**Six-axis industrial robot arm, 100 kg at 3.5 m**

**Who needs it and why**
- Food, feed and building-material plants stack sacks and crates on several pallets around one robot. Machine shops load heavy blanks.
- Both need long reach and a wrist that can tilt and turn the load. Our smaller arms can't do it.

**Performance**
- Payload 100 kg, with its centre up to 200 mm out from the tool face and 200 mm off its axis.
- Reach 3.5 m from the swing axis to the tool face.
- Swing at least 280° in total.
- Speed at least 75°/s in swing, 60°/s at shoulder and elbow, 70°/s at the wrist axes.
- Repeatability ±0.3 mm.

**Limits**
- Arm mass at most 1,350 kg.
- Supply 380 V three-phase, 9.7 kVA, through our existing separate cabinet, which holds all drives and controls.
- Dry, dusty halls, two shifts: IP40.
- ISO 10218-1. The arm must stay put when power fails, and the three main axes must not overrun.
- It must not lose its position when the cabinet is switched off.

**Must fit**
- Floor plates: eight M24 anchors, at 720 x 560 mm and 560 x 720 mm.
- Our grippers: six M8 on a 140 mm circle, six M8 on 50 mm turned 30°, two 10 mm dowels on 140 mm, pilot 31.5 mm.
- One 34 mm conduit for the gripper's hoses, along the outside.

**Service**
- Grease is changed without opening a joint.

**Business**
- 300 a year.
- Works cost below €20,000 without the cabinet.
- We have a general machine shop with gear cutting, sheet metal, welding, printing and painting. Regular suppliers cover castings, forgings, extrusions, mouldings, stampings, springs, heat treatment and drive components.

---

**Where 3.5 metres comes from**

I set the shoulder 400 mm forward of the swing axis and 600 mm above the floor. The upper arm is 1,200 mm, the forearm 1,647 mm and 250 mm above the elbow axis, and the tool face 277 mm beyond the wrist centre. With the upper arm leaning 75° forward, the reach is 400 + 1,200 sin 75° + √(1,647² + 250²) + 277 = 3,502 mm.

The same posture is the worst load case. The load's centre may lie √(477² + 200²) = 517 mm from the wrist centre, so it acts 2.18 m from the elbow: 981 N × 2.18 m = 2,140 N m. I estimate 39 kg for the wrist head and 88 kg for the forearm with its drive. They bring the elbow to about 3,800 N m. At the shoulder everything adds up to about 9,900 N m.

**Holding up the shoulder**

A cycloidal reducer of the 4,900 N m class can't carry 9,900 continuously. Doubling reducer and motor costs money and supply power. A counterweight 0.6 m behind the shoulder would need 5,500 / (9.81 × 0.6 × sin 75°) = 970 kg to take off 5,500 N m, which together with the arm breaks the mass limit. So I take a spring balancer.

It is a barrel on two trunnions behind the shoulder, and its rod is pinned to the upper arm. Leaning the arm forward draws the rod out by 245 mm, and three nested compression springs rise from 11.5 to 19.8 kN. At full lean the lever is 0.28 m, which gives 5.5 kN m. I estimate that at most 4,600 N m is left for the shoulder drive anywhere in its range. One plastic tube between the springs and one round the rod keep them straight, and the bronze bushes are graphite-plugged, so they need no grease.

**One side is enough**

A fork at shoulder and elbow needs a second bearing and wide castings bored in line. These reducers carry their own angular contact bearings, so each link hangs on one side. The price is twist: the forearm runs about 270 mm beside the upper arm's middle. I therefore make the upper arm a hollow box, about 260 wide and 115 deep at its waist, with 14 mm walls. Eighteen M12 and six M16 screws hold each hub. At 60 and 110 kN preload and friction of 0.12 they carry about 20 kN m against a peak of 12,250 N m.

**Six drives**

Planetary gearboxes are cheaper, but at 3.5 m an error of 0.3 mm is only 0.3 arc minutes. I use cycloidal reducers throughout.

| Axis | Ratio | Needed, N m | Rated / peak, N m | Speed |
|---|---|---|---|---|
| J1 swing | 141 | acceleration only | 4,200 / 10,500 | 85°/s |
| J2 shoulder | 171 | 4,600 | 4,900 / 12,250 | 70°/s |
| J3 elbow | 171 | 3,800 | 4,150 / 10,400 | 70°/s |
| J4 roll | 147 | 550 | 960 / 2,450 | 82°/s |
| J5 bend | 121 | 550 | 780 / 1,960 | 99°/s |
| J6 tool | 105 | 200 | 410 / 1,030 | 124°/s |

Stretched out, with the load at the tool face, the arm has about 3,000 kg m² about J1. The peak torque gives 3.5 rad/s², so J1 reaches full speed in 0.4 s.

The cost aim makes me repeat parts. J2 and J3 share one reducer, J1 and J2 one motor, J4 and J5 another. It also settles the gears. They are 16MnCr5, hobbed and case hardened, and only their seats are ground. At J1 that leaves 0.28 mm between the teeth: 0.28 / 144 / 37.34 × 3,500 = 0.18 mm at the tool. That alone uses a good part of the target. The reducers' lost motion and the gear play at J4 and J5 have still to be added.

**Motors out at the wrist**

Wrist motors at the elbow would need nested shafts and bevel gears through the forearm. Placed at the wrist, the J5 and J6 motors weigh 9 and 6.5 kg and load the elbow with about 230 N m, 6% of its rating. I accept that. The J6 motor sits on its axis. The J5 motor lies beside its reducer and drives it through an idler.

**Iron near the floor, aluminium far out**

At 300 a year a pattern pays for itself, while a welded upper arm or turret takes long hours of fitting and stress relieving. The base, turret, upper arm and elbow are ductile iron sand castings. Cores make their hollows, and the seats, pads and bores carry 3 mm for milling.

Beyond the elbow every kilogram counts twice, so the forearm tube, wrist arm and wrist head are cast in A356. The tube has walls of about 16 mm. At its tip, where screw pockets cut into it, I reckon with a ring 12 mm thick on a 65 mm radius: 1,300 N m gives 8 MPa, against about 60 for A356-T6 in fatigue. Washers keep the screw heads from sinking in.

Brackets and covers are laser-cut sheet, and small round pieces are turned. Neither needs tooling.

**Twelve cables and two hollow joints**

The heavy connectors sit in a box at the rear of the base. The harness rises through a sleeve of 98 mm bore in J1, so the J1 motor stands off the axis and drives a hollow reducer through gears. J4 is built the same way, with a 48 mm bore that an angled M23 plug passes. The harness is made and tested with its plugs on, and slotted covers and split glands close round it afterwards. The gripper's conduit has its own clamps outside.

A small board in the connector box feeds the encoders from a cell. 

**Building and greasing it**

The turret receives its reducer and sleeve, then goes onto the base. The J1 motor and the J2 drive follow, then the upper arm. The balancer is closed in a guarded press and pinned with the arm upright, where its force is lowest. The elbow is built up on the bench and hung on. Forearm, wrist arm, head and flange follow. Dowels clock the links, and a setting gauge finds the zeros. Every joint has a grease inlet and an outlet.

**Check against the brief**

- Payload and offset: at rest the torque is met at J4 to J6. J2 and J3 keep 6 and 8% in hand, on estimated weights and spring forces, so they stay open until the parts are weighed and the springs measured. Tilt on the reducers other than J4's is still to be checked with their maker. J4's bearings see about 2,700 N m of tilt at rest and bear 3,920 on the ramps. So I set the controller to hold every ramp to that: J3 to 3 rad/s² with the full load, and lower with its centre far out.
- Reach: met, 3,502 mm. Swing: met, 320°.
- Speed: met, 85, 70 and at least 82°/s. With the arm stretched out, J2 and J3 then need more than the 3,830 and 3,130 N m their motors give continuously at 70°/s. They draw on overload for a moment; the mean torque of a real cycle must be worked out and heating tested.
- Repeatability: to be tested.
- Mass: met, about 1,190 kg.
- 9.7 kVA: J2 and J3 lifting together at 70°/s take up to (4,600 + 3,800) × 1.22 = 10,200 W before losses. That is more than the supply's rating. Whether the cabinet bears this short peak is to be calculated, and a real cycle tested; if it doesn't, the controller must slow the two when they lift together.
- IP40: to be tested. Two shifts: the reducers' life has yet to be derived from that mean torque.
- ISO 10218-1: to be assessed. Every motor has a brake. They hold 72.6 × 171 = 12,400 N m at J2, 9,400 at J3 and over four times the need at the wrist, so the arm stays put without power. J2 and J3 meet polyurethane buffers. I still owe the sum of the energy these must take, before release. J1 crushes an aluminium buffer, which must then be replaced. I estimate that it takes 3.2 kJ in 19 of its 35 mm; a runaway with the load's centre far out brings about 3.5 kJ, so this is to be tested.
- Position with the cabinet off: provided for; the cell's life is to be tested.
- Floor and gripper pattern: met.
- Conduit: met, held from the turret to the wrist arm. Without the two clamps on the forearm tube and the one on the wrist arm, its last 1.9 m would hang free. Its free loops may still cost some of J4's and J6's range.
- Grease: met, but the J6 outlet is in the tool face, so the gripper comes off first.
- Cost: not costed. Shared drives, unground teeth, sand castings and sheet brackets serve it.
- Springs: their stress swings by 340 to 370 MPa each full stroke, so their life is to be tested.

design.py (build123d, millimetres) builds the pieces and their assembly, and ends with product, the parts list, where each made piece names the folder of its shop programs. Its other words: bodies: what moves as one, the first standing still; joins: how the copies of a body hold; joints: a tree, each at 0 in the pose drawn; loops: pins that close a linkage; couples: gears, screws, belts and cables; springs: their two ends; cables: drawn only; order: each copy with the way it comes from, and how far; show: about six seconds of the product at work; stands: false if it is held, hung or bolted down; mounted: what a wall, door or bench holds; yearly: how many are made in a year; spec: the ratings, loads, sizes and flows of such a product; drives: what moves each axis; tools: tool points with their payload; tolerances: datums, sizes and fits that matter, by piece. Part 1 of 5:

FILE: design.py
"""Six-axis palletising arm, 100 kg at 3.5 m. It faces -x; the upper arm is on the -y side, the J2 and J3 motors on the +y side."""

import math
from collections import namedtuple
from functools import cache
from types import SimpleNamespace as Sizes

from build123d import *


# A row of holes. way: the side that the drill comes from; face: where it enters; sink: (diameter, depth) of a counterbore above the face.
Holes = namedtuple("Holes", "way spots face d depth thread sink reamed pitch", defaults=(0, None, False, 0))
# A round machined face or bore, from top down to floor. was: the cored diameter; fit: a seat with a lead-in.
Seat = namedtuple("Seat", "way at d top floor was fit", defaults=(0, False))
# A machined pad, (across, up) in size.
Pad = namedtuple("Pad", "way at size top floor corner", defaults=(10,))
# An O-ring's groove in a face; d is its middle.
Groove = namedtuple("Groove", "way at d top floor")

PITCH = {3: 0.5, 4: 0.7, 5: 0.8, 6: 1, 8: 1.25, 10: 1.5, 12: 1.75, 14: 2, 16: 2}  # ISO 261
CLEAR = {3: 3.4, 4: 4.5, 5: 5.5, 6: 6.6, 8: 9, 10: 11, 12: 13.5, 14: 15.5, 16: 17.5}  # ISO 273
TAP_DRILL = {3: 2.5, 4: 3.3, 5: 4.2, 6: 5, 8: 6.8, 10: 8.5, 12: 10.2, 14: 12, 16: 14}
HEAD = {3: 5.5, 4: 7, 5: 8.5, 6: 10, 8: 13, 10: 16, 12: 18, 14: 21, 16: 24}  # ISO 4762
SOCKET = {3: 2.5, 4: 3, 5: 4, 6: 5, 8: 6, 10: 8, 12: 10, 14: 12, 16: 14}
STOCK = 3  # on the machined faces of castings
DRAFT = 1
LEAD_IN = 1
PILOT_PLAY = 0.04  # comes off the spigots of motors and reducers, and off small turned ones
SPIGOT_PLAY = 0.16  # comes off large turned spigots
PRESS = 0.05  # comes off the seat of a pressed bearing
TIGHT = 0.02  # goes on the journal of a pressed bearing
SHRUNK = 0.07  # goes on the end of a cable sleeve, which is pressed into its flange
CORD, SQUEEZED, GROOVE = 3, 2.4, 4  # ISO 3601: an O-ring's cord, and the depth and width of its seat
KEY_PLAY = 0.08  # DIN 6885 keyways, D10
DOWEL = (8, 16)  # ISO 2338; one clocks each link on the one before
GAUGE = (4, 6)  # a reamed hole on each side of every joint but J6; the two pins of the setting gauge go in when the joint is at zero
ZERO_SLOT = (8, 3)
CENTRE = (0, 0)


def sense(way):
    return -1 if way[0] == "-" else 1


def ring(d, count, start=0, at=CENTRE):
    return arc(d, [start + 360 * k / count for k in range(count)], at)


def arc(d, angles, at=CENTRE):
    return [(at[0] + d / 2 * math.cos(math.radians(a)), at[1] + d / 2 * math.sin(math.radians(a))) for a in angles]


def grid(across, up, at=CENTRE):
    return sorted({(at[0] + i * across / 2, at[1] + j * up / 2) for i in (-1, 1) for j in (-1, 1)})


def tapped(way, spots, face, size, length, through=0):
    return Holes(way, spots, face, TAP_DRILL[size], through or length + 3 * PITCH[size], (size, through or length))


def clear(way, spots, face, size, depth, sink=None):
    return Holes(way, spots, face, CLEAR[size], depth, 0, sink)


def port(way, spots, face, depth, length=0):
    """A grease hole, M10 x 1."""
    return Holes(way, spots, face, 9, depth, (10, length or depth), pitch=1)


def groove(way, at, bore, face):
    return Groove(way, at, bore + CORD, face, face - sense(way) * SQUEEZED)


def ring_seat(way, at, bore, face, was=0):
    """A step that is open to the grease, which presses the O-ring against its wall."""
    return Seat(way, at, bore + 2 * CORD, face, face - sense(way) * SQUEEZED, was)


def dowel_hole(way, at, face, pressed=False, play=0.5):
    """Reamed where the dowel is pressed in; drilled clear in the link that it clocks."""
    return Holes(way, [at], face, DOWEL[0] + (0 if pressed else play), DOWEL[1] / 2 + 1, reamed=pressed)


def gauge_hole(way, at, face):
    return Holes(way, [at], face, *GAUGE, reamed=True)


# ---- Axes
SHOULDER = (-400, 600)
UPPER_ARM = 1200
ELBOW_OFFSET = 250
FOREARM = 1647
WRIST = 277
POSE = Sizes(j2=29, j3=-1, j5=38)  # from the upper arm upright and the forearm square to it
J4_LINE = (0, ELBOW_OFFSET)

# ---- Bores of the O-rings that keep the grease in
RINGS = Sizes(big_motor=128, mid_motor=112, hub=118, output=90, j1_sleeve=145, j4_collar=59, j5_plate=167, j6_plate=151, tool=27)

# ---- Reducers: z = 0 is the output face, and the body lies below it. Cranks, pins and teeth are left out
HUB_GROUPS = (30, 150, 270)
ARM_BOLTS = [a + b for a in HUB_GROUPS for b in (-30, -18, -6, 6, 18, 30)]
ARM_BIG_BOLTS = [a + b for a in HUB_GROUPS for b in (-10, 10)]
FLANGE_BOLTS = grid(86, 0) + grid(82, 56)
Shares = namedtuple("Shares", "case carrier bearing disc seal gear")  # kg
BASE_RV = Sizes(length=125, body=460, rear=460, flange=536, front=90, back=110, carrier=400, bore=138, screw=14, screws=ring(490, 20, 45), outputs=[(16, ring(340, 18, 10), 30)], dowel=(170, 0), kg=Shares(18.5, 54, 4.8, 15, 0.3, 5))
ARM_RV = Sizes(length=125, body=280, rear=284, flange=325, front=41, back=65, carrier=244, bore=50, screw=12, screws=ring(300, 16, 11.25), outputs=[(12, arc(220, ARM_BOLTS), 24), (16, arc(164, ARM_BIG_BOLTS), 28)], dowel=(0, 100), kg=Shares(10, 24, 1.8, 7.5, 0.09, 2))
ROLL_RV = Sizes(length=73, body=200, rear=200, flange=250, front=19, back=40, carrier=176, bore=73, screw=10, screws=ring(228, 14), outputs=[(12, ring(136, 12, 15), 18)], dowel=(68, 0), kg=Shares(5.4, 7.6, 0.7, 1.8, 0.025, 6.1))
BEND_RV = Sizes(length=60, body=190, rear=190, flange=222, front=28, back=46, carrier=164, bore=38, screw=8, screws=ring(206, 16, 11.25), outputs=[(10, ring(132, 12, 15), 17)], dowel=(66, 0), kg=Shares(3.2, 5.9, 0.4, 1.05, 0.028, 0.38))
TOOL_RV = Sizes(length=64, body=194, rear=144, flange=194, front=2, back=50, carrier=124, bore=32, screw=8, screws=ring(175, 16), outputs=[(14, FLANGE_BOLTS, 18)], dowel=(0, 45), kg=Shares(5.4, 3.6, 0.24, 0.55, 0.008, 0.35))
BASE_SPIGOT = (200, 8)
TOOL_SINK = 9

# ---- Angled motor plugs: thread (diameter, pitch, length), shell, and the tail that the cable leaves by
M23 = Sizes(thread=(23, 1, 10), d=28, high=36, tail=20, out=24, reach=26)
M40 = Sizes(thread=(40, 1.5, 12), d=46, high=54, tail=28, out=36, reach=40)

# ---- Servo motors: z = 0 is the mounting face
BIG_MOTOR = Sizes(side=180, length=330, cap=(100, 35), plate=20, pilot=114.3, proud=4, circle=200, screw=12, shaft=35, tip=65, key=(10, 3.3), end=10, rotor=100, plug=M40, kg=33)
ELBOW_MOTOR = Sizes(**{**vars(BIG_MOTOR), "length": 228, "kg": 25})
MID_MOTOR = Sizes(side=130, length=145, cap=(76, 30), plate=14, pilot=110, proud=6, circle=145, screw=8, shaft=22, tip=40, key=(6, 2.8), end=6, rotor=76, plug=M23, kg=9)
SMALL_MOTOR = Sizes(side=100, length=195, cap=(84, 40), plate=12, pilot=95, proud=5, circle=115, screw=8, shaft=19, tip=40, key=(6, 2.8), end=6, rotor=54, plug=M23, kg=6.5)
SHAFT_SHOULDER = 8

# ---- Gears: module, teeth, and where the teeth lie along the piece
J1_PINION = Sizes(module=4, teeth=19, start=47, end=79, hub=56, journals=(), motor=BIG_MOTOR)
J4_PINION = Sizes(module=2, teeth=22, start=26, end=48, hub=36, journals=(), motor=MID_MOTOR)
J5_BEARING = (40, 52, 7)  # 61808, one on each side of the teeth; they are pressed in before the reducer is fitted, and shoulders keep them there
J5_GEAR = Sizes(module=2.5, teeth=32, start=24, end=40, hub=36, journals=((12, 20), (42, 49)), journal=J5_BEARING[0] + TIGHT / 2, collar=43.5, motor=MID_MOTOR)
J1_WHEEL = Sizes(module=4, teeth=72, start=0, end=28, bore=136, screw=8, screws=ring(160, 8), web=14, dish=240, pilot=0)
J4_WHEEL = Sizes(module=2, teeth=88, start=6, end=26, bore=80, screw=4, screws=ring(70, 12), web=20, dish=148, pilot=12, hub=86, throat=58)  # it caps the end of the input tube
J5_IDLER = Sizes(module=2.5, teeth=64, start=0, end=26, bore=47 - PRESS / 2, land=42)
BACKLASH = 0.035  # of the module: 0.28 between the teeth of J1, 0.14 of J4. A gear maker would grind the flanks after hardening; here only the seats are ground
J1_CENTRES = J1_WHEEL.module * (J1_WHEEL.teeth + J1_PINION.teeth) / 2
J4_CENTRES = J4_WHEEL.module * (J4_WHEEL.teeth + J4_PINION.teeth) / 2
J5_CENTRES = J5_GEAR.module * (J5_GEAR.teeth + J5_IDLER.teeth) / 2


def motor_holes(way, motor, face, at=CENTRE, length=None, through=0):
    return tapped(way, ring(motor.circle, 4, 45, at), face, motor.screw, length or 2 * motor.screw - 2, through)


# ---- Stop buffers and conduit clamps
BUFFER = Sizes(long=70, wide=36, high=36, seat=22, pitch=40, screw=12)
CLAMP = Sizes(wide=60, long=32, bore=34, centre=30, pitch=46, seat=25, screw=5)
BRACKET_SHEET, BRACKET_RADIUS = 5, 6
ARM_BRACKET = Sizes(base=96, foot=44, high=70, top=64, lip=46, straight=22, shift=-62, screws=grid(68, 0, (0, -28)), screw=8)
TURRET_BRACKET = Sizes(base=64, foot=56, high=76, top=64, lip=46, straight=22, shift=46, screws=grid(42, 20, (0, -36)), screw=6)
GLAND = Sizes(flange=62, plate=7, d=50, high=42, bore=34, screw=5, screws=grid(48, 48))
CLAMP_HOLES = tapped("+z", grid(CLAMP.pitch, 0), 0, CLAMP.screw, 12)
EYE_PLATE = Sizes(reach=142, root=66, eye=80, hole=36, pitch=42, sheet=8, screw=8)

# ---- Base
BASE = Sizes(foot=287, rim=283, top=190, clear=6, wall=19, deck=120, under=90, rib=16)
FOOT = Sizes(tip=499, corner=463, wide=208, nose=150, high=52, root=68, hollow=34, rib=22, rib_top=125)
FLOOR_HOLES = grid(720, 560) + grid(560, 720)
FORK = Sizes(long=200, flare=380, out=397, low=54, high=165, wall=14, corner=6)
BOX = Sizes(face=425, wide=220, low=20, high=160, wall=12, sheet=4)
# The stop of J1: 2 degrees past the range the turret's dog meets an arm of the crush buffer, and upsets it against the post. 19 of the arm's 35 take the 3.2 kJ of a runaway with the full load
STOP_POST = Sizes(inner=283, outer=312, wide=60, top=221, shelf=200, back=338)
CRUSH = Sizes(inner=283, outer=306, angle=13, gap=1, strap=336, wide=84, sheet=20, screw=8, screws=grid(0, 48, (325, 0)))
BOX_MID = (0, (BOX.low + BOX.high) / 2)
BOX_BACK = BASE.foot + 2
ENTRY = Sizes(at=(0, 65), size=(147, 58, 17), window=(112, 36), pitch=(130, 32), step=18, screw=5)  # cable entry frame
DRAIN = Sizes(y=-18, z=140, mouth=-259, hose=8, body=14, out=16, reach=20)
FRONT_PAD = Sizes(face=-BASE.foot - 8, wide=72, low=100, high=BASE.top - 4)
HATCH = Sizes(at=(357, 100), wide=124, high=80, window=(96, 68), screw=4, screws=grid(110, 56))  # in the far side of the box; it carries the board
BASE_HOLES = Sizes(
    clamps=Holes("+z", ring(900, 4, 45), FOOT.root, 9, FOOT.root + 8),  # for the fixture
    floor=Holes("+z", FLOOR_HOLES, FOOT.high - 4, 26, FOOT.high, 0, (50, 12)),
    carrier=clear("-z", BASE_RV.outputs[0][1], BASE.under, 16, BASE.deck - BASE.under + 4),
    dowel=dowel_hole("+z", BASE_RV.dowel, BASE.deck),
    buffer=tapped("+z", CRUSH.screws, STOP_POST.shelf, CRUSH.screw, 17),
    hatch=tapped("+y", [(HATCH.at[0] + u, HATCH.at[1] + v) for u, v in HATCH.screws], BOX.wide / 2, HATCH.screw, 0, BOX.wall + 2),
    zero=gauge_hole("-x", (0, FRONT_PAD.high - 12), FRONT_PAD.face + ZERO_SLOT[1]),
    box=tapped("+x", grid(BOX.wide - 20, BOX.high - BOX.low - 20, BOX_MID), BOX.face, 6, 14),
    entry=tapped("+x", grid(*ENTRY.pitch, ENTRY.at), BOX_BACK, ENTRY.screw, 11),
    earth=tapped("+x", [(0, 120)], BOX_BACK, 6, 12),
    hose=Holes("+z", [(DRAIN.mouth + DRAIN.out, DRAIN.y)], BASE.deck - 4, DRAIN.hose + 4, 30),
    drain=port("-x", [(DRAIN.y, DRAIN.z)], FRONT_PAD.face, 38))
BASE_CUTS = [
    Seat("-z", CENTRE, 384, BASE.under - STOCK, BASE.under, 290),
    *[Seat("-z", at, 290, -STOCK, 0) for at in ring(816, 4, 45)],
    Seat("+z", CENTRE, BASE_RV.carrier + 14, BASE.deck + STOCK, BASE.deck, BASE_SPIGOT[0] - 2 * STOCK),
    Seat("+z", CENTRE, BASE_SPIGOT[0], BASE.deck, BASE.under - 6, BASE_SPIGOT[0] - 2 * STOCK, True),
    Pad("+z", (STOP_POST.outer + 16, 0), (32, 110), STOP_POST.top, STOP_POST.shelf)]
# Modular connectors, lying on their sides. The 24 B has ten 70 A contacts for J1 to J3 and twelve for their brakes; one 10 B has twelve 16 A contacts for J4 to J6 and twelve for theirs,
# the other thirty-six for the encoders
SIZE_24 = Sizes(wide=44, high=140, deep=82, window=(36, 112), pitch=(32, 130))
SIZE_10 = Sizes(wide=44, high=93, deep=82, window=(36, 60), pitch=(32, 83))
CONNECTOR = Sizes(spots=[(SIZE_24, (0, 58)), *[(SIZE_10, at) for at in grid(100, 0, (0, 118))]], screw=4)
BOARD = Sizes(wide=64, high=92, thick=1.6, pitch=(54, 82), stand=10)
# A cable sleeve is turned all over, and its land, which the seal runs on, is hardened and ground
J1_SLEEVE = Sizes(outer=110, bore=98, seat=106, start=0, shoulder=16, land=40, length=233)
J1_FLANGE = Sizes(d=186, plate=8, screw=6, screws=ring(166, 6), drain=(123, 210))  # its spigot centres the sleeve in the carrier
SEAL_LEAD = (4, 15)  # DIN 3760: length and angle of the taper that opens the lip
J1_SEAL = (J1_SLEEVE.outer, 140, 12)  # DIN 3760 with a dust lip; its bore runs through the turret, and it goes in from above
J1_BEARING = (130, 165, 18)  # 61826

# ---- Balancer: its origin is the trunnion, and the rod points to -x
BALANCER_Y = -168
TRUNNION = (378, 595)
ROD_PIN = (280, -15)  # on the upper arm
BARREL = Sizes(d=202, wall=10, seat=188, front=-364, flange=30, rear=296, end=14, boss=112, boss_d=92, corner=26, saddle=116, saddle_x=16)
STUB = Sizes(spigot=68, deep=6, shoulder=14, journal=60 + TIGHT, screw=8, screws=ring(38, 4, 45))
TRUNNION_BEARING = (60, 95, 18)  # 6012
TRUNNION_CAP = Sizes(d=134, thick=8, crown=70, rise=6, recess=84, screw=8, screws=ring(114, 4))
FRONT_PLATE = Sizes(thick=20, boss=96, rise=21, spigot=5, bore=70, screw=10, screws=grid(174, 132) + grid(132, 174))
WIPER_RING = Sizes(thick=6, spigot=3, throat=62, screw=5, screws=ring(83, 6, 30))
WIPER = (60, 68, 5)
ROD = Sizes(d=60, bore=34, length=691, thread=52, bush=40, eye_thread=36, pitch=2)
ROD_EYE = Sizes(d=90, wide=40, neck=60, shank=42)
EYE_BEARING = (40, 62, 40)  # NA6908
PISTON = Sizes(d=176, thick=14, step=4, hub=72, long=57)  # its steps and its hub centre the springs
BUSH = Sizes(long=40, play=0.08)  # both are graphite-plugged, and run without grease
GUIDE = Sizes(d=30, length=330, flange=90, plate=14, spigot=40, seat=4, screw=8, screws=ring(68, 4, 45))
# The springs are wound right, left and right. They give 11.5 kN with the arm upright and 19.8 kN, or 5.5 kN m, at -75 degrees; that whole stroke swings their corrected stress by 340 to 370 MPa.
# Pressed solid they see 800, 860 and 915 MPa, under the 0.56 of its strength that their chrome-silicon wire bears (840, 905 and 930).
# Each lies 1.5 from a plastic guide, so none can buckle or touch the next; what stands beyond its guide is shorter than the length that buckles. front, rear: the heights of its two seats
OUTER_SPRING = Sizes(wire=18, outer=176, coils=14.5, free=920, front=3, rear=0)
MIDDLE_SPRING = Sizes(wire=13, outer=128, coils=21, free=1010, front=0, rear=PISTON.step)
INNER_SPRING = Sizes(wire=10, outer=95, coils=27.5, free=995, front=3, rear=2 * PISTON.step)
OUTER_GUIDE = Sizes(d=137, bore=131, length=350, flange=BARREL.seat - 0.4)  # the front plate traps its flange in the barrel's seat
INNER_GUIDE = Sizes(d=72, bore=63, length=312, flange=INNER_SPRING.outer, spigot=3)
PIVOT_PIN = Sizes(d=40, neck=48, shoulder=46, sunk=1, cap=84, thick=8, screw=6, screws=ring(66, 4, 45))  # its shoulder and a spacer hold the bearing's inner ring
SADDLE = Sizes(long=100, wide=26, sheet=8, pitch=74, screw=8)
BARREL_HOLES = Sizes(
    plate=tapped("-x", FRONT_PLATE.screws, BARREL.front, FRONT_PLATE.screw, 0, BARREL.flange + 2),
    near=tapped("-y", STUB.screws, STUB.deep - BARREL.boss, STUB.screw, 0, 22),
    far=tapped("+y", STUB.screws, BARREL.boss - STUB.deep, STUB.screw, 0, 22),
    guide=tapped("+x", GUIDE.screws, BARREL.rear + 6, GUIDE.screw, 0, BARREL.end + 8),
    vents=Holes("+x", grid(140, 0), BARREL.rear, 6, BARREL.end + 3),
    saddle=tapped("+z", grid(0, SADDLE.pitch, (BARREL.saddle_x, 0)), BARREL.saddle, SADDLE.screw, 14))
BARREL_CUTS = [
    Seat("-x", CENTRE, 286, BARREL.front - STOCK, BARREL.front, BARREL.d - 2 * BARREL.wall),
    Seat("-x", CENTRE, BARREL.seat, BARREL.front, BARREL.front + 8, BARREL.d - 2 * BARREL.wall, True),
    Seat("+x", CENTRE, 110, BARREL.rear + 6 + STOCK, BARREL.rear + 6, GUIDE.spigot - 2 * STOCK),
    Seat("+x", CENTRE, GUIDE.spigot, BARREL.rear + 6, BARREL.rear - BARREL.end - 2, GUIDE.spigot - 2 * STOCK, True),
    *[cut for way, s in (("-y", -1), ("+y", 1)) for cut in (Seat(way, CENTRE, 110, s * (BARREL.boss + STOCK), s * BARREL.boss), Seat(way, CENTRE, STUB.spigot, s * BARREL.boss, s * (BARREL.boss - STUB.deep), 0, True))]]

# ---- Turret
J1_FACE = BASE.deck + BASE_RV.back
TURRET = Sizes(skirt=279, skirt_low=196, flange=305, flange_top=247, neck=260, under=280, deck=305, roof=290, boss=328, drum=190, drum_near=-122, drum_far=0, motor_face=75, motor_seat=335)
J1_MOTOR = (0, J1_CENTRES)
J2_OUTPUT = -165
J1_BEARING_TOP = TURRET.roof + J1_BEARING[2]
CHEEK = Sizes(gap=116, thick=26, boss=82, panel=8, seat=22, bore=87)
NEAR_CHEEK, FAR_CHEEK = BALANCER_Y - CHEEK.gap - CHEEK.thick, BALANCER_Y + CHEEK.gap + CHEEK.thick  # outer faces
TURRET_BRACKET_AT = (8, 418)
EYE_PLATE_AT = (298, 368)
TURRET_CLAMP = Sizes(at=(SHOULDER[0] + 162, SHOULDER[1]), face=6)
STOP_DOG = Sizes(wide=48, deep=34)
TURRET_EARTH = (SHOULDER[0] + 146, SHOULDER[1] + 62)
NIPPLES = [(-136, -160), (-112, -178)]
TURRET_HOLES = Sizes(
    deck_clamps=Holes("+z", [(290, -200), (280, 150), (-300, -145)], TURRET.deck, 9, TURRET.deck - TURRET.under + 4),  # for the fixture
    beam_clamps=Holes("+y", grid(140, 0, (-30, 645)), FAR_CHEEK + STOCK, 9, CHEEK.thick + 8),  # for the fixture
    j1_case=tapped("-z", BASE_RV.screws, J1_FACE, BASE_RV.screw, 28),
    j1_motor=motor_holes("+z", BIG_MOTOR, TURRET.motor_seat, J1_MOTOR, 24),
    nipples=port("+z", NIPPLES, TURRET.deck, TURRET.deck - TURRET.roof + 2),
    harness=tapped("+y", grid(CLAMP.pitch, 0, TURRET_CLAMP.at), TURRET_CLAMP.face, CLAMP.screw, 12),
    earth=tapped("+y", [TURRET_EARTH], TURRET_CLAMP.face, 6, 12),
    j1_zero=gauge_hole("-x", (0, TURRET.skirt_low + 12), ZERO_SLOT[1] - TURRET.flange), j2_zero=gauge_hole("+z", (SHOULDER[0], TURRET.drum_near + 8), SHOULDER[1] + TURRET.drum),
    j2_case=tapped("-y", [(SHOULDER[0] + u, SHOULDER[1] + v) for u, v in ARM_RV.screws], J2_OUTPUT + ARM_RV.back, ARM_RV.screw, 24),
    j2_motor=motor_holes("+y", BIG_MOTOR, TURRET.motor_face, SHOULDER, 24),
    j2_grease=port("+y", arc(300, (60, 240), SHOULDER), TURRET.drum_far, 24),
    near_cap=tapped("-y", [(TRUNNION[0] + u, TRUNNION[1] + v) for u, v in TRUNNION_CAP.screws], NEAR_CHEEK, TRUNNION_CAP.screw, 15),
    far_cap=tapped("+y", [(TRUNNION[0] + u, TRUNNION[1] + v) for u, v in TRUNNION_CAP.screws], FAR_CHEEK, TRUNNION_CAP.screw, 15),
    bracket=tapped("-y", [(TURRET_BRACKET_AT[0] + v, TURRET_BRACKET_AT[1] - u) for u, v in TURRET_BRACKET.screws], NEAR_CHEEK, TURRET_BRACKET.screw, 14),
    eye=tapped("-y", grid(0, EYE_PLATE.pitch, EYE_PLATE_AT), NEAR_CHEEK, EYE_PLATE.screw, 15))
TURRET_CUTS = [
    Seat("-z", CENTRE, BASE_RV.flange + 4, J1_FACE - STOCK, J1_FACE, BASE_RV.rear - 2 * STOCK),
    Seat("-z", CENTRE, BASE_RV.rear, J1_FACE, J1_FACE + 24, BASE_RV.rear - 2 * STOCK, True),
    Seat("-z", CENTRE, J1_BEARING[1] - PRESS, TURRET.roof, J1_BEARING_TOP, J1_BEARING[1] - 2 * STOCK, True),
    Seat("-z", CENTRE, J1_SEAL[1], J1_BEARING_TOP, TURRET.boss, J1_SEAL[1] - 2 * STOCK, True),
    Pad("+z", J1_MOTOR, (200, 200), TURRET.motor_seat + STOCK, TURRET.motor_seat),
    Seat("+z", J1_MOTOR, BIG_MOTOR.pilot, TURRET.motor_seat, TURRET.motor_seat - 10, 108, True),
    groove("+z", J1_MOTOR, RINGS.big_motor, TURRET.motor_seat),
    Seat("-y", SHOULDER, ARM_RV.flange + 5, J2_OUTPUT + ARM_RV.back - STOCK, J2_OUTPUT + ARM_RV.back, ARM_RV.rear - 2 * STOCK),
    Seat("-y", SHOULDER, ARM_RV.rear, J2_OUTPUT + ARM_RV.back, J2_OUTPUT + ARM_RV.back + 42, ARM_RV.rear - 2 * STOCK, True),
    Seat("-y", TRUNNION, 160, NEAR_CHEEK - STOCK, NEAR_CHEEK, CHEEK.bore),
    Seat("-y", TRUNNION, TRUNNION_BEARING[1], NEAR_CHEEK, NEAR_CHEEK + CHEEK.seat, CHEEK.bore, True),
    Pad("-y", (TURRET_BRACKET_AT[0] - 28, TURRET_BRACKET_AT[1]), (84, 90), NEAR_CHEEK - STOCK, NEAR_CHEEK),
    Pad("-y", EYE_PLATE_AT, (64, 96), NEAR_CHEEK - STOCK, NEAR_CHEEK),
    Seat("+y", SHOULDER, 250, TURRET.motor_face + STOCK, TURRET.motor_face, 108),
    Seat("+y", SHOULDER, BIG_MOTOR.pilot, TURRET.motor_face, TURRET.motor_face - 10, 108, True),
    groove("+y", SHOULDER, RINGS.big_motor, TURRET.motor_face),
    Seat("+y", TRUNNION, 150, FAR_CHEEK + STOCK, FAR_CHEEK, CHEEK.bore),
    Seat("+y", TRUNNION, TRUNNION_BEARING[1], FAR_CHEEK, FAR_CHEEK - CHEEK.seat, CHEEK.bore, True)]

# ---- Upper arm: its origin is on J2, and z runs to J3
J3_OUTPUT = -225
J3_AT = (0, UPPER_ARM)
ARM = Sizes(shoulder=188, elbow=160, waist=130, parting=-235, wall=13, edge=8, hub=25, shoulder_rim=-124, elbow_rim=-199, shoulder_recess=344, elbow_recess=284, boss=108, relief=100, dimple=6)
ARM_OUTSIDE = [(-250, -200), (-264, 0, 900), (-278, 180, 500), (-304, 320, 600), (-323, 530, 2500), (-336, 790, 2500), (-336, 1000, 1200), (-308, 1372)]  # (y, z, radius)
ARM_INSIDE = [(ARM.elbow_rim + STOCK, 1372), (ARM.elbow_rim + STOCK, 965, 120), (-219, 860, 300), (-212, 620, 2500), (-200, 330, 600), (-168, 90, 100), (-168, -200)]
ARM_WINDOWS = [(0, 450), (0, 820)]
WINDOW_COVER = Sizes(wide=112, high=152, sheet=6, face=-196, gland=(0, 34), bore=40, slot=16, screw=6, pitch=(92, 132))  # the plugged cables slip in by the slot
ARM_EARTH = (0, 565)
HUB_PAD = Sizes(inner=78, outer=113, half=33, corner=10, deep=2)  # under each group of screws; the sector is the path of the cutter
EAR = Sizes(gap=46, thick=21, r=46)
NEAR_EAR = BALANCER_Y - EAR.gap / 2 - EAR.thick
FAR_EAR = BALANCER_Y + EAR.gap / 2 + PIVOT_PIN.sunk  # the seat of the spacer
J2_BUFFER, J3_BUFFER = (216, 8), (0, UPPER_ARM - 203)
LOW_BRACKET, HIGH_BRACKET = (16, -310, 335), (14, -342, 885)
POST = Sizes(d=40, flange=86, plate=10, length=110, screw=6, screws=ring(66, 4, 45), face=-266, end=10)
POST_PLATE = Sizes(wide=64, reach=52, sheet=6)


HUBS = [(CENTRE, J2_OUTPUT, HUB_GROUPS), (J3_AT, J3_OUTPUT, [a + 180 for a in HUB_GROUPS])]


def hub_holes(size, spots, output, at=CENTRE, turn=1):
    return clear("-y", [(at[0] + turn * u, at[1] + turn * v) for u, v in spots], output - ARM.hub, size, ARM.hub + 2)


ARM_HOLES = Sizes(
    j2_plug=port("-y", [CENTRE], J2_OUTPUT - ARM.hub - 12, ARM.hub + 10),
    j3_plug=port("-y", [J3_AT], POST.face + ARM.dimple, J3_OUTPUT - POST.face - ARM.dimple - 2),
    j2_small=hub_holes(12, ARM_RV.outputs[0][1], J2_OUTPUT), j2_big=hub_holes(16, ARM_RV.outputs[1][1], J2_OUTPUT),
    j3_small=hub_holes(12, ARM_RV.outputs[0][1], J3_OUTPUT, J3_AT, -1), j3_big=hub_holes(16, ARM_RV.outputs[1][1], J3_OUTPUT, J3_AT, -1),
    j2_dowel=dowel_hole("+y", ARM_RV.dowel, J2_OUTPUT), j3_dowel=dowel_hole("+y", (0, UPPER_ARM - ARM_RV.dowel[1]), J3_OUTPUT),
    pin=tapped("-y", [(ROD_PIN[0] + u, ROD_PIN[1] + v) for u, v in PIVOT_PIN.screws], NEAR_EAR, PIVOT_PIN.screw, 12),
    post=tapped("-y", [(u, UPPER_ARM + v) for u, v in POST.screws], POST.face, POST.screw, 14),
    low=tapped("-y", [(LOW_BRACKET[0] + u, LOW_BRACKET[2] + v) for u, v in ARM_BRACKET.screws], LOW_BRACKET[1], ARM_BRACKET.screw, 14),
    high=tapped("-y", [(HIGH_BRACKET[0] - u, HIGH_BRACKET[2] - v) for u, v in ARM_BRACKET.screws], HIGH_BRACKET[1], ARM_BRACKET.screw, 14),
    j2_buffer=tapped("+y", grid(0, BUFFER.pitch, J2_BUFFER), ARM.shoulder_rim, BUFFER.screw, 0, EAR.thick + 3),
    j3_buffer=tapped("+y", grid(BUFFER.pitch, 0, J3_BUFFER), ARM.elbow_rim, BUFFER.screw, 22),
    earth=tapped("+y", [ARM_EARTH], WINDOW_COVER.face, 6, 12),
    j2_zero=gauge_hole("+z", (0, ARM.shoulder_rim - 11), ARM.shoulder - 3.5), j3_zero=gauge_hole("+x", (ARM.elbow_rim - 13, UPPER_ARM), ARM.elbow - 0.5),
    covers=tapped("+y", [p for at in ARM_WINDOWS for p in grid(*WINDOW_COVER.pitch, at)], WINDOW_COVER.face, WINDOW_COVER.screw, 12))
ARM_CUTS = [
    Seat("+y", CENTRE, 392, ARM.shoulder_rim + STOCK, ARM.shoulder_rim, 330),
    Pad("+y", (230, -10), (220, 270), ARM.shoulder_rim + STOCK, ARM.shoulder_rim),
    Seat("+y", CENTRE, ARM_RV.carrier, J2_OUTPUT + 5, J2_OUTPUT, ARM.relief - 8, True),
    ring_seat("+y", CENTRE, RINGS.hub, J2_OUTPUT, ARM.relief - 8),
    Seat("+y", ROD_PIN, PIVOT_PIN.d + 2, ARM.shoulder_rim, ARM.shoulder_rim - 3, PIVOT_PIN.d - 2 * STOCK),
    Seat("+y", J3_AT, 336, ARM.elbow_rim + STOCK, ARM.elbow_rim, 286),
    Pad("+y", (0, UPPER_ARM - 170), (336, 200), ARM.elbow_rim + STOCK, ARM.elbow_rim),
    Seat("+y", J3_AT, ARM_RV.carrier, J3_OUTPUT + 5, J3_OUTPUT, ARM.relief - 8, True),
    ring_seat("+y", J3_AT, RINGS.hub, J3_OUTPUT, ARM.relief - 8),
    *[Pad("+y", at, (WINDOW_COVER.wide + 20, WINDOW_COVER.high + 20), WINDOW_COVER.face + STOCK, WINDOW_COVER.face) for at in ARM_WINDOWS],
    Seat("+y", ARM_EARTH, 36, WINDOW_COVER.face + STOCK, WINDOW_COVER.face),
    Seat("-y", ROD_PIN, 96, NEAR_EAR - STOCK, NEAR_EAR),
    Seat("-y", ROD_PIN, PIVOT_PIN.neck, NEAR_EAR, FAR_EAR, PIVOT_PIN.d - 2 * STOCK, True),
    Seat("-y", ROD_PIN, PIVOT_PIN.d, FAR_EAR, ARM.shoulder_rim - 2, PIVOT_PIN.d - 2 * STOCK, True),
    Seat("-y", J3_AT, 112, POST.face - STOCK, POST.face, 28),
    Pad("-y", (LOW_BRACKET[0], LOW_BRACKET[2] - 22), (120, 66), LOW_BRACKET[1] - STOCK, LOW_BRACKET[1]),
    Pad("-y", (HIGH_BRACKET[0], HIGH_BRACKET[2] + 22), (120, 66), HIGH_BRACKET[1] - STOCK, HIGH_BRACKET[1])]

# ---- Elbow housing: its origin is on J3, and the forearm points to -x
ELBOW = Sizes(drum=176, near=-186, far=10, motor_face=15, barrel=135, front=-338, step=-150, rear=13, side=152, far_side=140, nose=-278, rib=13, case=-108, top=390, lobe=178, lug=410, lugs=(-292, -196), wall=14)
J4_OUTPUT = ELBOW.front - ROLL_RV.back
J4_MOTOR = (J4_CENTRES, ELBOW_OFFSET)
# Two walls with lip seals on the input tube shut the grease into the reducer (0.7 litre) and into the gear case (0.8); the barrel between them is dry
J4_CASE = Sizes(d=186, lobe=62, land=216, floor=-26, ports=-18, wall=14, hub=122, throat=87, front=ELBOW.front + 45)
J4_WHEEL_AT = J4_CASE.floor + 6
GREASE_POCKET = Sizes(wide=20, long=16, wall=20)  # cored from the gear case toward its fill and its outlet
CHEEK_POCKET = Sizes(front=-148, back=-52, low=172, high=236, tail=196, wall=16, corner=8)  # cored from the dry barrel into the near cheek
J4_BEARING = (J4_WHEEL.bore, 100, 10)  # 61816; with the reducer's own bearing at the front it carries the input tube
INPUT_SEAL = (J4_WHEEL.bore, 95, 10)  # DIN 3760
J4_BEARING_AT = J4_WHEEL_AT - J4_BEARING[2]
INPUT_SEALS = (J4_CASE.front, J4_BEARING_AT - INPUT_SEAL[2] - 1)
REAR_COVER = Sizes(sheet=20, throat=56, screw=6, screws=arc(201, (55, 105, 155, 205, 255, 305), J4_LINE) + [(140, 326), (112, 177)], dowels=[(-62, 350), (100, 340)])  # it carries the motor
GASKET = Sizes(sheet=0.5, play=0.5)  # under the rear cover, so that it lifts off with its screws; play is added to its holes
J4_MOTOR_FACE = ELBOW.rear + GASKET.sheet + REAR_COVER.sheet
J4_COLLAR = Sizes(d=86, plate=6, spigot=64, ring=8, screw=5, screws=ring(75, 4, 45))
J4_SLEEVE = Sizes(outer=55, bore=48, seat=53, start=-J4_COLLAR.plate, shoulder=14, land=32, length=450)  # an angled M23 plug passes it
SLEEVE_BEARING = (J4_SLEEVE.outer, 72, 9)  # 61811; it keeps the sleeve's free end true to its seal
J4_SEAL = (J4_SLEEVE.outer, 72, 8)  # DIN 3760
GLAND_PAD = Sizes(x=-62, lean=45, out=130, channel=(26, 10))  # the tool's lines leave their conduit by the channel
ELBOW_CLAMP = Sizes(y=-40, angle=130, out=182)
J4_RING = Sizes(d=264, long=63, floor=25, hollow=254, spigot=190, rise=7, throat=64, seat=14, port=9)
ELBOW_HOLES = Sizes(
    grease=port("+y", arc(264, (200, 340)), ELBOW.far, 28),
    j4_fill=port("+y", [(J4_CASE.front - 6, ELBOW_OFFSET)], ELBOW.barrel, 42, 12),  # the old grease leaves by the J4 ring
    gear_fill=port("+y", [(J4_CASE.ports, ELBOW_OFFSET)], ELBOW.lobe, GREASE_POCKET.wall + 2, 12), gear_outlet=port("+z", [(J4_CASE.ports, 0)], ELBOW.top, GREASE_POCKET.wall + 2, 12),  # both open beside the teeth
    leak=Holes("+y", [(-250, 225)], ELBOW.far_side, 6, 28),  # vents the dry barrel, and shows a leaking seal
    j3_zero=gauge_hole("+x", (ELBOW.near + 12, 0), ELBOW.drum), j4_zero=gauge_hole("+y", (ELBOW.front + 12, ELBOW_OFFSET), ELBOW.barrel),
    eyes=Holes("-x", grid(56, 0, (0, ELBOW.lug - 11)), ELBOW.lugs[0] - 12, CLEAR[8], 122),  # for a valve rail
    j3_case=tapped("-y", ARM_RV.screws, J3_OUTPUT + ARM_RV.back, ARM_RV.screw, 24),
    j3_motor=motor_holes("+y", ELBOW_MOTOR, ELBOW.motor_face, length=20),
    j4_case=tapped("-x", [(u, ELBOW_OFFSET + v) for u, v in ROLL_RV.screws], ELBOW.front, ROLL_RV.screw, 22),
    dowels=dowel_hole("+x", CENTRE, ELBOW.rear, pressed=True)._replace(spots=REAR_COVER.dowels),
    cover=tapped("+x", REAR_COVER.screws, ELBOW.rear, REAR_COVER.screw, 12))
ELBOW_CUTS = [
    Seat("-y", CENTRE, ARM_RV.flange + 5, J3_OUTPUT + ARM_RV.back - STOCK, J3_OUTPUT + ARM_RV.back, ARM_RV.rear - 2 * STOCK),
    Seat("-y", CENTRE, ARM_RV.rear, J3_OUTPUT + ARM_RV.back, J3_OUTPUT + ARM_RV.back + 42, ARM_RV.rear - 2 * STOCK, True),
    Seat("+y", CENTRE, 250, ELBOW.motor_face + STOCK, ELBOW.motor_face, 108),
    Seat("+y", CENTRE, ELBOW_MOTOR.pilot, ELBOW.motor_face, ELBOW.motor_face - 10, 108, True),
    groove("+y", CENTRE, RINGS.big_motor, ELBOW.motor_face),
    Seat("-x", J4_LINE, 284, ELBOW.front - STOCK, ELBOW.front, ROLL_RV.rear - 2 * STOCK),
    Seat("-x", J4_LINE, ROLL_RV.rear, ELBOW.front, ELBOW.front + 42, ROLL_RV.rear - 2 * STOCK, True),
    Seat("-x", J4_LINE, INPUT_SEAL[1], J4_CASE.front, J4_CASE.front + INPUT_SEAL[2], J4_CASE.throat, True),
    Pad("+x", (35, 292), (306, 224), ELBOW.rear + STOCK, ELBOW.rear),
    Pad("+x", (109, 172), (158, 56), ELBOW.rear + STOCK, ELBOW.rear),
    Seat("+x", J4_LINE, J4_CASE.land + 4, ELBOW.rear + STOCK, ELBOW.rear, J4_CASE.d),
    Seat("+x", J4_LINE, J4_CASE.hub, J4_WHEEL_AT + STOCK, J4_WHEEL_AT, J4_CASE.throat),
    Seat("+x", J4_LINE, J4_BEARING[1] - PRESS / 2, J4_WHEEL_AT, J4_BEARING_AT, J4_CASE.throat, True),
    Seat("+x", J4_LINE, INPUT_SEAL[1], J4_BEARING_AT, INPUT_SEALS[1], J4_CASE.throat, True)]
COVER_CUTS = [
    Seat("+z", J4_LINE, J4_COLLAR.spigot, REAR_COVER.sheet, -0.5, REAR_COVER.throat, True),
    ring_seat("+z", J4_MOTOR, RINGS.mid_motor, REAR_COVER.sheet, REAR_COVER.throat),
    Seat("+z", J4_MOTOR, MID_MOTOR.pilot, REAR_COVER.sheet - SQUEEZED, REAR_COVER.sheet - MID_MOTOR.proud - 2, REAR_COVER.throat, True)]
COVER_HOLES = Sizes(
    rim=clear("+z", REAR_COVER.screws, REAR_COVER.sheet, REAR_COVER.screw, REAR_COVER.sheet + 3),
    dowel=Holes("+z", REAR_COVER.dowels[:1], REAR_COVER.sheet, DOWEL[0], REAR_COVER.sheet + 3, reamed=True),
    motor=motor_holes("+z", MID_MOTOR, REAR_COVER.sheet, J4_MOTOR, 13)._replace(depth=15.5),
    collar=tapped("+z", [(u, ELBOW_OFFSET + v) for u, v in J4_COLLAR.screws], REAR_COVER.sheet, J4_COLLAR.screw, 12))
DOWEL_LINE = Vector(*REAR_COVER.dowels[1]) - Vector(*REAR_COVER.dowels[0])
COVER_SLOT = Sizes(at=REAR_COVER.dowels[1], wide=DOWEL[0] + 0.02, travel=2, angle=math.degrees(math.atan2(DOWEL_LINE.Y, DOWEL_LINE.X)))  # the second dowel only clocks the cover about the first

# ---- Forearm tube, along the J4 line; x counts from J3
TUBE = Sizes(root=J4_OUTPUT - J4_RING.floor, tip=-1180, flange=130, collar=95, wall=15, root_grip=38, tip_grip=20, spigot=124, root_circle=236, tip_circle=168)
TUBE_SKIN = [(TUBE.flange, TUBE.root + STOCK), (TUBE.flange, -470, 24), (110, -498, 40), (78, -1112, 24), (TUBE.collar, -1142, 14), (TUBE.collar, TUBE.tip - STOCK)]  # (r, x, radius)
TUBE_TURN = 45  # of the screw pairs, on the robot
TUBE_CLAMPS = [(-560, 111), (-1040, 86)]  # (x, height) of the pads for the tool's conduit; they lie on top, between the ways to the screws
TUBE_PAIR = 15
TUBE_PAIRS = [a + b for a in (0, 90, 180, 270) for b in (-TUBE_PAIR, TUBE_PAIR)]
TUBE_POCKET = Sizes(wide=26, under=10.5, corner=4)  # a long ball-end bit, leaning 5 degrees, reaches the screws at the tip
TUBE_WASHER = (13, 20, 2)  # ISO 7092; keeps the heads from sinking into the aluminium
TUBE_HOLES = Sizes(
    root=clear("+x", arc(TUBE.root_circle, TUBE_PAIRS), TUBE.root, 12, TUBE.root_grip + 1),
    tip=clear("-x", arc(TUBE.tip_circle, TUBE_PAIRS), TUBE.tip, 12, TUBE.tip_grip + 1),
    root_dowel=dowel_hole("+x", *arc(TUBE.root_circle, [-TUBE_TURN]), TUBE.root),
    tip_dowel=dowel_hole("-x", *arc(TUBE.tip_circle, [-TUBE_TURN]), TUBE.tip))
ROOT_SCREWS, TIP_SCREWS = (arc(d, [a + TUBE_TURN for a in TUBE_PAIRS]) for d in (TUBE.root_circle, TUBE.tip_circle))


def screw_pockets(circle, seat, length):
    """A pair of pockets on each of four sides, from the screws' seat along the tube."""
    high, aside = arc(circle, [TUBE_PAIR])[0]
    return [Pad(side + axis, (seat + length / 2, hand * aside), (abs(length), TUBE_POCKET.wide), s * (circle / 2 + 13), s * (high - TUBE_POCKET.under), TUBE_POCKET.corner) for axis in "zy" for side, s in (("+", 1), ("-", -1)) for hand in (-1, 1)]


TUBE_POCKETS = screw_pockets(TUBE.root_circle, TUBE.root - TUBE.root_grip, -78) + screw_pockets(TUBE.tip_circle, TUBE.tip + TUBE.tip_grip, 58)
TUBE_CUTS = [
    Seat("+x", CENTRE, 276, TUBE.root + STOCK, TUBE.root, J4_RING.spigot - 2 * STOCK),
    Seat("+x", CENTRE, J4_RING.spigot, TUBE.root, TUBE.root - 8, J4_RING.spigot - 2 * STOCK, True),
    Seat("-x", CENTRE, 204, TUBE.tip - STOCK, TUBE.tip, TUBE.spigot - 2 * STOCK),
    Seat("-x", CENTRE, TUBE.spigot, TUBE.tip, TUBE.tip + 8, TUBE.spigot - 2 * STOCK, True)]

# ---- Wrist arm: its origin is the wrist's centre
WRIST_ARM = Sizes(nose=119, tail=106, tail_x=318, front=128, corner=58, seam=103, case=187, floor=152, pocket=91, pocket_x=168, pocket_floor=126, wall=14, collar=96, joint=FOREARM + TUBE.tip, bore=100)
WRIST_RIM = [(124, 100), (136, 52, 60), (162, 16, 60), (236, -36, 160), (305, -112, 90), (380, -126, 200), (470, -112)]  # (x, y, radius)
J5_OUTPUT = 80
J5_WEB = J5_OUTPUT + BEND_RV.length + 3
J5_MOTOR, J5_IDLER_AT = (2 * J5_CENTRES, 0), (J5_CENTRES, 0)
J5_PLATE = Sizes(d=196, flange=8, spigot=172, thick=20, bore=90, ring=6, screw=5, screws=ring(184, 6, 0))
J5_BRIDGE = Sizes(d=120, hollow=92, roof=21.5, flange=27, boss=66, high=32, throat=47, play=0.3, rim=130, clear=172, screw=5, screws=arc(104, (60, 140, 220, 300)))  # carries the outer bearing
IDLER_BEARING = (25, 47, 12)  # 6005
IDLER_PIN = Sizes(deep=10, head=31, cap=3, shim=2, screw=8, seat=20)
SIDE_COVER = Sizes(sheet=6, screw=5, screws=arc(2 * WRIST_ARM.nose - 14, (90, 135, 180, 225, 270)) + arc(2 * WRIST_ARM.tail - 14, (-90, -45, 0, 45, 90), (WRIST_ARM.tail_x, 0)) + grid(0, 216, (98, 0)) + grid(0, 208, (196, 0)))
TIE_PLATE = Sizes(wide=46, foot=32, leg=62, sheet=4, screw=4, screws=grid(30, 12, (0, -22)), at=(326, -18), seat=84, clip=(0, 26))
CLIP = Sizes(bore=17, wall=2, wide=12, tab=4, reach=19)  # holds the J6 cables
WRIST_CLAMP = Sizes(at=(270, 0), face=112)  # for the tool's conduit
WRIST_HOLES = Sizes(
    case=tapped("-y", BEND_RV.screws, J5_OUTPUT + BEND_RV.back, BEND_RV.screw, 19)._replace(depth=21.5),
    bridge=tapped("+y", J5_BRIDGE.screws, WRIST_ARM.floor, J5_BRIDGE.screw, 0, WRIST_ARM.floor - J5_WEB + 2),
    zero=gauge_hole("+z", (0, J5_WEB - 8), WRIST_ARM.nose),
    plate=tapped("+y", [(J5_MOTOR[0] + u, v) for u, v in J5_PLATE.screws], WRIST_ARM.floor - J5_PLATE.flange, J5_PLATE.screw, 12),
    idler=tapped("+y", [J5_IDLER_AT], WRIST_ARM.floor - IDLER_PIN.deep, IDLER_PIN.screw, 18),
    cover=tapped("+y", SIDE_COVER.screws, WRIST_ARM.case, SIDE_COVER.screw, 12),
    grease=port("-y", grid(0, 90, (364, 0)), WRIST_ARM.pocket_floor, WRIST_ARM.floor - WRIST_ARM.pocket_floor + 2),
    passages=Holes("+y", ring(140, 3, 60), WRIST_ARM.floor, 9, WRIST_ARM.floor - J5_WEB + 2),  # the gear case shares the reducer's grease
    dowel=dowel_hole("+x", (TUBE.tip_circle / 2, 0), WRIST_ARM.joint, pressed=True),
    clamp=tapped("+z", grid(0, CLAMP.pitch, WRIST_CLAMP.at), WRIST_CLAMP.face, CLAMP.screw, 12),
    tube=tapped("+x", TIP_SCREWS, WRIST_ARM.joint, 12, 22))
WRIST_CUTS = [
    Pad("+y", (160, 0), (590, 260), WRIST_ARM.case + STOCK, WRIST_ARM.case),
    Seat("+y", J5_MOTOR, J5_PLATE.d + 1, WRIST_ARM.floor + 2, WRIST_ARM.floor - J5_PLATE.flange, J5_PLATE.spigot - 2 * STOCK),
    Seat("+y", J5_MOTOR, J5_PLATE.spigot, WRIST_ARM.floor - J5_PLATE.flange, WRIST_ARM.pocket_floor - 1, J5_PLATE.spigot - 2 * STOCK, True),
    Seat("+y", CENTRE, J5_BRIDGE.d, WRIST_ARM.floor + STOCK, WRIST_ARM.floor, J5_BRIDGE.throat, True),
    Seat("+y", CENTRE, J5_BEARING[1] - PRESS / 2, WRIST_ARM.floor, WRIST_ARM.floor - J5_BEARING[2], J5_BRIDGE.throat, True),
    Seat("+y", J5_IDLER_AT, 44, WRIST_ARM.floor + STOCK, WRIST_ARM.floor),
    Seat("+y", J5_IDLER_AT, IDLER_BEARING[0], WRIST_ARM.floor, WRIST_ARM.floor - IDLER_PIN.deep, 0, True),
    Seat("-y", CENTRE, BEND_RV.flange + 3, WRIST_ARM.seam - 1, J5_OUTPUT + BEND_RV.back, BEND_RV.rear - 2 * STOCK),
    Seat("-y", CENTRE, BEND_RV.rear, J5_OUTPUT + BEND_RV.back, J5_WEB - 1, BEND_RV.rear - 2 * STOCK, True)]

# ---- Wrist head: its origin is the wrist's centre, and the flange faces -x
TOOL_FLANGE = Sizes(d=160, thick=20, seat=5, pilot=31.5, floor=12, spigot=12)  # the spigot centres it in the carrier
J6_OUTPUT = TOOL_FLANGE.thick - WRIST
J6_PLATE = Sizes(d=192, flange=4, cup=156, floor=26, throat=42, rings=(10, 31), motor_face=-150)
J6_SEAL = (32, 47, 7)  # DIN 3760
J6_FILL = (-170, 12)
ZERO_PLATE = Sizes(at=(-194, 18), face=-98, wide=24, foot=7, reach=26, notch=3, sheet=4, screw=4, screws=grid(0, 12))  # the setting gauge goes from its notch to a dowel hole of the flange
HEAD_WASHER = (10.5, 20, 2)  # ISO 7089; keeps the heads from sinking into the aluminium
J5_DRAIN = Sizes(y=71, well=84, floor=70)
HEAD_SIZES = Sizes(neck=96, bulb=121, drum=119, rim=100, floor=66, wall=13, face=J6_OUTPUT + TOOL_RV.back + J6_PLATE.flange)
HEAD_RIM = [(-130, -130), (-100, -110, 200), (-40, -76, 200), (55, 15, 200), (108, 55, 60), (140, 58)]  # (x, y, radius)
HEAD_HOLES = Sizes(
    carrier=clear("-y", BEND_RV.outputs[0][1], HEAD_SIZES.floor, 10, J5_OUTPUT - HEAD_SIZES.floor + 2, (HEAD_WASHER[1] + 2, 2)),
    case=tapped("-x", TOOL_RV.screws, HEAD_SIZES.face, TOOL_RV.screw, 20),
    plate=tapped("-y", [(ZERO_PLATE.at[0] + u, ZERO_PLATE.at[1] + v) for u, v in ZERO_PLATE.screws], ZERO_PLATE.face, ZERO_PLATE.screw, 9),
    zero=gauge_hole("+z", (0, J5_OUTPUT + 9), HEAD_SIZES.drum),
    dowel=dowel_hole("+y", BEND_RV.dowel, J5_OUTPUT),
    j5_grease=port("-z", [(0, J5_DRAIN.y)], -HEAD_SIZES.drum, HEAD_SIZES.drum - J5_DRAIN.well / 2 + 2, 14),
    j6_grease=port("-y", [J6_FILL], -HEAD_SIZES.neck, 23))
HEAD_CUTS = [
    Seat("+y", CENTRE, 290, HEAD_SIZES.rim + STOCK, HEAD_SIZES.rim, 190),
    Seat("+y", CENTRE, BEND_RV.flange + 3, HEAD_SIZES.rim, HEAD_SIZES.rim - 3, 190),  # clears the heads of the J5 case screws
    Seat("+y", CENTRE, BEND_RV.carrier, J5_OUTPUT + 4, J5_OUTPUT, 0, True),
    ring_seat("+y", CENTRE, RINGS.output, J5_OUTPUT),
    Seat("+y", CENTRE, J5_DRAIN.well, J5_OUTPUT - SQUEEZED, J5_DRAIN.floor),
    Seat("-x", CENTRE, 206, HEAD_SIZES.face - STOCK, HEAD_SIZES.face, J6_PLATE.cup - 2 * STOCK),
    Seat("-x", CENTRE, J6_PLATE.cup, HEAD_SIZES.face, J6_PLATE.motor_face + 2, J6_PLATE.cup - 2 * STOCK, True)]
TOOL_HOLES = Sizes(
    carrier=clear("+z", FLANGE_BOLTS, TOOL_FLANGE.seat, 14, TOOL_FLANGE.seat + 5, (23, TOOL_FLANGE.thick - TOOL_FLANGE.seat)),
    outer=tapped("+z", ring(140, 6), TOOL_FLANGE.thick, 8, 0, TOOL_FLANGE.thick + 5),
    inner=tapped("+z", ring(50, 6, 30), TOOL_FLANGE.thick, 8, 0, TOOL_FLANGE.thick + 5),
    dowels=Holes("+z", ring(140, 2, 90), TOOL_FLANGE.thick, 10, TOOL_FLANGE.thick + 5, reamed=True),
    drain=port("+z", [CENTRE], TOOL_FLANGE.floor, TOOL_FLANGE.floor + TOOL_FLANGE.spigot + 1, 10),
    dowel=dowel_hole("-z", TOOL_RV.dowel, 0, play=0.1))
TOOL_PILOT = Seat("+z", CENTRE, TOOL_FLANGE.pilot, TOOL_FLANGE.thick, TOOL_FLANGE.floor, 0, True)

# ---- Features. An outline lies across an axis: (y, z) across x, (x, z) across y, (x, y) across z.
AXES = {"x": Vector(1, 0, 0), "y": Vector(0, 1, 0), "z": Vector(0, 0, 1)}
CUT, KEEP = Mode.SUBTRACT, Mode.INTERSECT


def point(axis, at, s):
    return Vector(*at[:"xyz".index(axis)], s, *at["xyz".index(axis):])


def across(axis, s=0):
    return {"x": Plane.YZ.offset(s), "y": Plane.XZ.offset(-s), "z": Plane.XY.offset(s)}[axis]


def facing(way, s, at=CENTRE, turn=0):
    """The place of a piece whose z looks along way."""
    return Location(Plane(point(way[1], at, s), AXES["y" if way[1] == "x" else "x"], AXES[way[1]] * sense(way))) * Rot(0, 0, turn)


def corners(points):
    """A closed path through corners (u, v) or (u, v, radius): for each corner its start, middle and end."""
    path = []
    for before, here, after in zip(points[-1:] + points[:-1], points, points[1:] + points[:1]):
        p, r = complex(*here[:2]), here[2] if len(here) > 2 else 0
        a, b = ((q - p) / abs(q - p) for q in (complex(*before[:2]), complex(*after[:2])))
        half = math.acos(max(-1, min(1, (a / b).real))) / 2
        path.append((p + a * r / math.tan(half), p + (a + b) / abs(a + b) * r * (1 / math.sin(half) - 1), p + b * r / math.tan(half)) if r else (p, p, p))
    return path


def belt(*circles):
    """A closed path anticlockwise round circles (u, v, radius); a negative radius is a hollow, 0 a corner."""
    leaves = []
    for (u, v, r), (p, q, s) in zip(circles, circles[1:] + circles[:1]):
        leaves.append(math.atan2(q - v, p - u) - math.acos((r - s) / math.hypot(p - u, q - v)))
    path = []
    for (u, v, r), start, end in zip(circles, leaves[-1:] + leaves[:-1], leaves):
        sweep = (end - start) % math.tau if r > 0 else -((start - end) % math.tau)
        path.append(tuple(complex(u, v) + r * complex(math.cos(start + sweep * f), math.sin(start + sweep * f)) for f in (0, 0.5, 1)))
    return path


def oblong(wide, high, at=CENTRE, r=0):
    return corners([(at[0] + i * wide / 2, at[1] + j * high / 2, r) for i, j in ((-1, -1), (1, -1), (1, 1), (-1, 1))])


def disc(d):
    r = complex(d / 2)
    return [(r, r * 1j, -r), (-r, -r * 1j, r)]


def span(u0, u1, v0, v1, r=0):
    return oblong(abs(u1 - u0), abs(v1 - v0), ((u0 + u1) / 2, (v0 + v1) / 2), r)


def sector(inner, outer, start, end, at=CENTRE):
    middle = (start + end) / 2
    (a, m, b), (c, n, d) = ([complex(*p) for p in arc(2 * r, angles, at)] for r, angles in ((outer, (start, middle, end)), (inner, (end, middle, start))))
    return [(a, m, b), (c, n, d)]


def sketch(path):
    edges = []
    for (a, m, b), (c, _, _) in zip(path, path[1:] + path[:1]):
        if abs(b - a) > 1e-6:
            edges.append(Edge.make_three_point_arc(*((p.real, p.imag) for p in (a, m, b))))
        if abs(c - b) > 1e-6:
            edges.append(Edge.make_line((b.real, b.imag), (c.real, c.imag)))
    return Face(Wire(edges))


def slab(axis, path, a, b, mode=Mode.ADD, edge=0):
    """Extrudes a path from a to b; edge rounds both of its faces."""
    solid = Solid.extrude(across(axis, a) * sketch(path), AXES[axis] * (b - a))
    if edge:
        solid = solid.fillet(edge, [e for e in solid.edges() if abs((e @ 0 - e @ 1).dot(AXES[axis])) < 1e-6])
    add(solid, mode=mode)


def inset(path, by):
    """The same path, moved inward."""
    turn = math.copysign(1, sum((a[1].conjugate() * b[1]).imag for a, b in zip(path, path[1:] + path[:1])))
    moved = []
    for (_, _, last), (a, m, b), (then, _, _) in zip(path[-1:] + path[:-1], path, path[1:] + path[:1]):
        p, q = (turn * 1j * v / abs(v) for v in (a - last, then - b))
        if abs(b - a) < 1e-6:
            moved.append((a + by * (p + q) / (1 + (p / q).real),) * 3)
        else:
            moved.append((a + by * p, m + by * turn * 1j * (b - a) / abs(b - a), b + by * q))
    return moved


def tapered(axis, paths, mode=Mode.ADD):
    """A ruled loft through paths, each at its place along the axis."""
    add(Solid.make_loft([across(axis, s) * sketch(path).outer_wire() for s, path in paths.items()], ruled=True), mode=mode)


def drafted(axis, path, parting, *ends, mode=Mode.ADD, angle=DRAFT):
    """A path at the parting, drawn to one or two ends with draft."""
    tapered(axis, {s: inset(path, abs(s - parting) * math.tan(math.radians(angle))) for s in sorted({parting, *ends})}, mode)


def spin(axis, profile, at=CENTRE, mode=Mode.ADD):
    """Revolves corners (radius, place along the axis, corner radius)."""
    side = AXES["y" if axis == "x" else "x"]
    plane = Plane(point(axis, at, 0), side, side.cross(AXES[axis]))
    revolve(plane * sketch(corners(profile)), Axis(plane.origin, AXES[axis]), mode=mode)


def boss(axis, d, a, b, spots=(CENTRE,), mode=Mode.ADD, bore=0):
    with BuildSketch(across(axis, a)) as circles:
        with Locations(*spots):
            Circle(d / 2)
            if bore:
                Circle(bore / 2, mode=CUT)
    extrude(circles.sketch, abs(b - a), AXES[axis] * math.copysign(1, b - a), mode=mode)


def blend(part, radius, where=None):
    """Fillets the edges that the last feature made, or those whose every point passes where."""
    fillet([e for e in part.edges() if all(where(e @ f) for f in (0, 0.3, 0.7, 1))] if where else part.edges(Select.NEW), radius)


def tool(profile):
    return Solid.revolve(Plane.XZ * sketch(corners(profile)), 360, Axis.Z)


def hole_shape(row):
    """Counterbore above z = 0; thread at its major diameter, drilled depth and drill point below it."""
    size, length = row.thread or (row.d, row.depth)
    top = [(0, row.sink[1] + 1), (row.sink[0] / 2, row.sink[1] + 1), (row.sink[0] / 2, 0), (size / 2, 0)] if row.sink else [(0, 1), (size / 2, 1)]
    pilot = [(row.d / 2, -length), (row.d / 2, -row.depth)] if length < row.depth else []
    return tool([*top, (size / 2, -length), *pilot, (0, -row.depth - 0.3 * row.d)])


def drill(*rows):
    add([facing(row.way, row.face, at) * shape for row in rows for shape in [hole_shape(row)] for at in row.spots], mode=CUT)
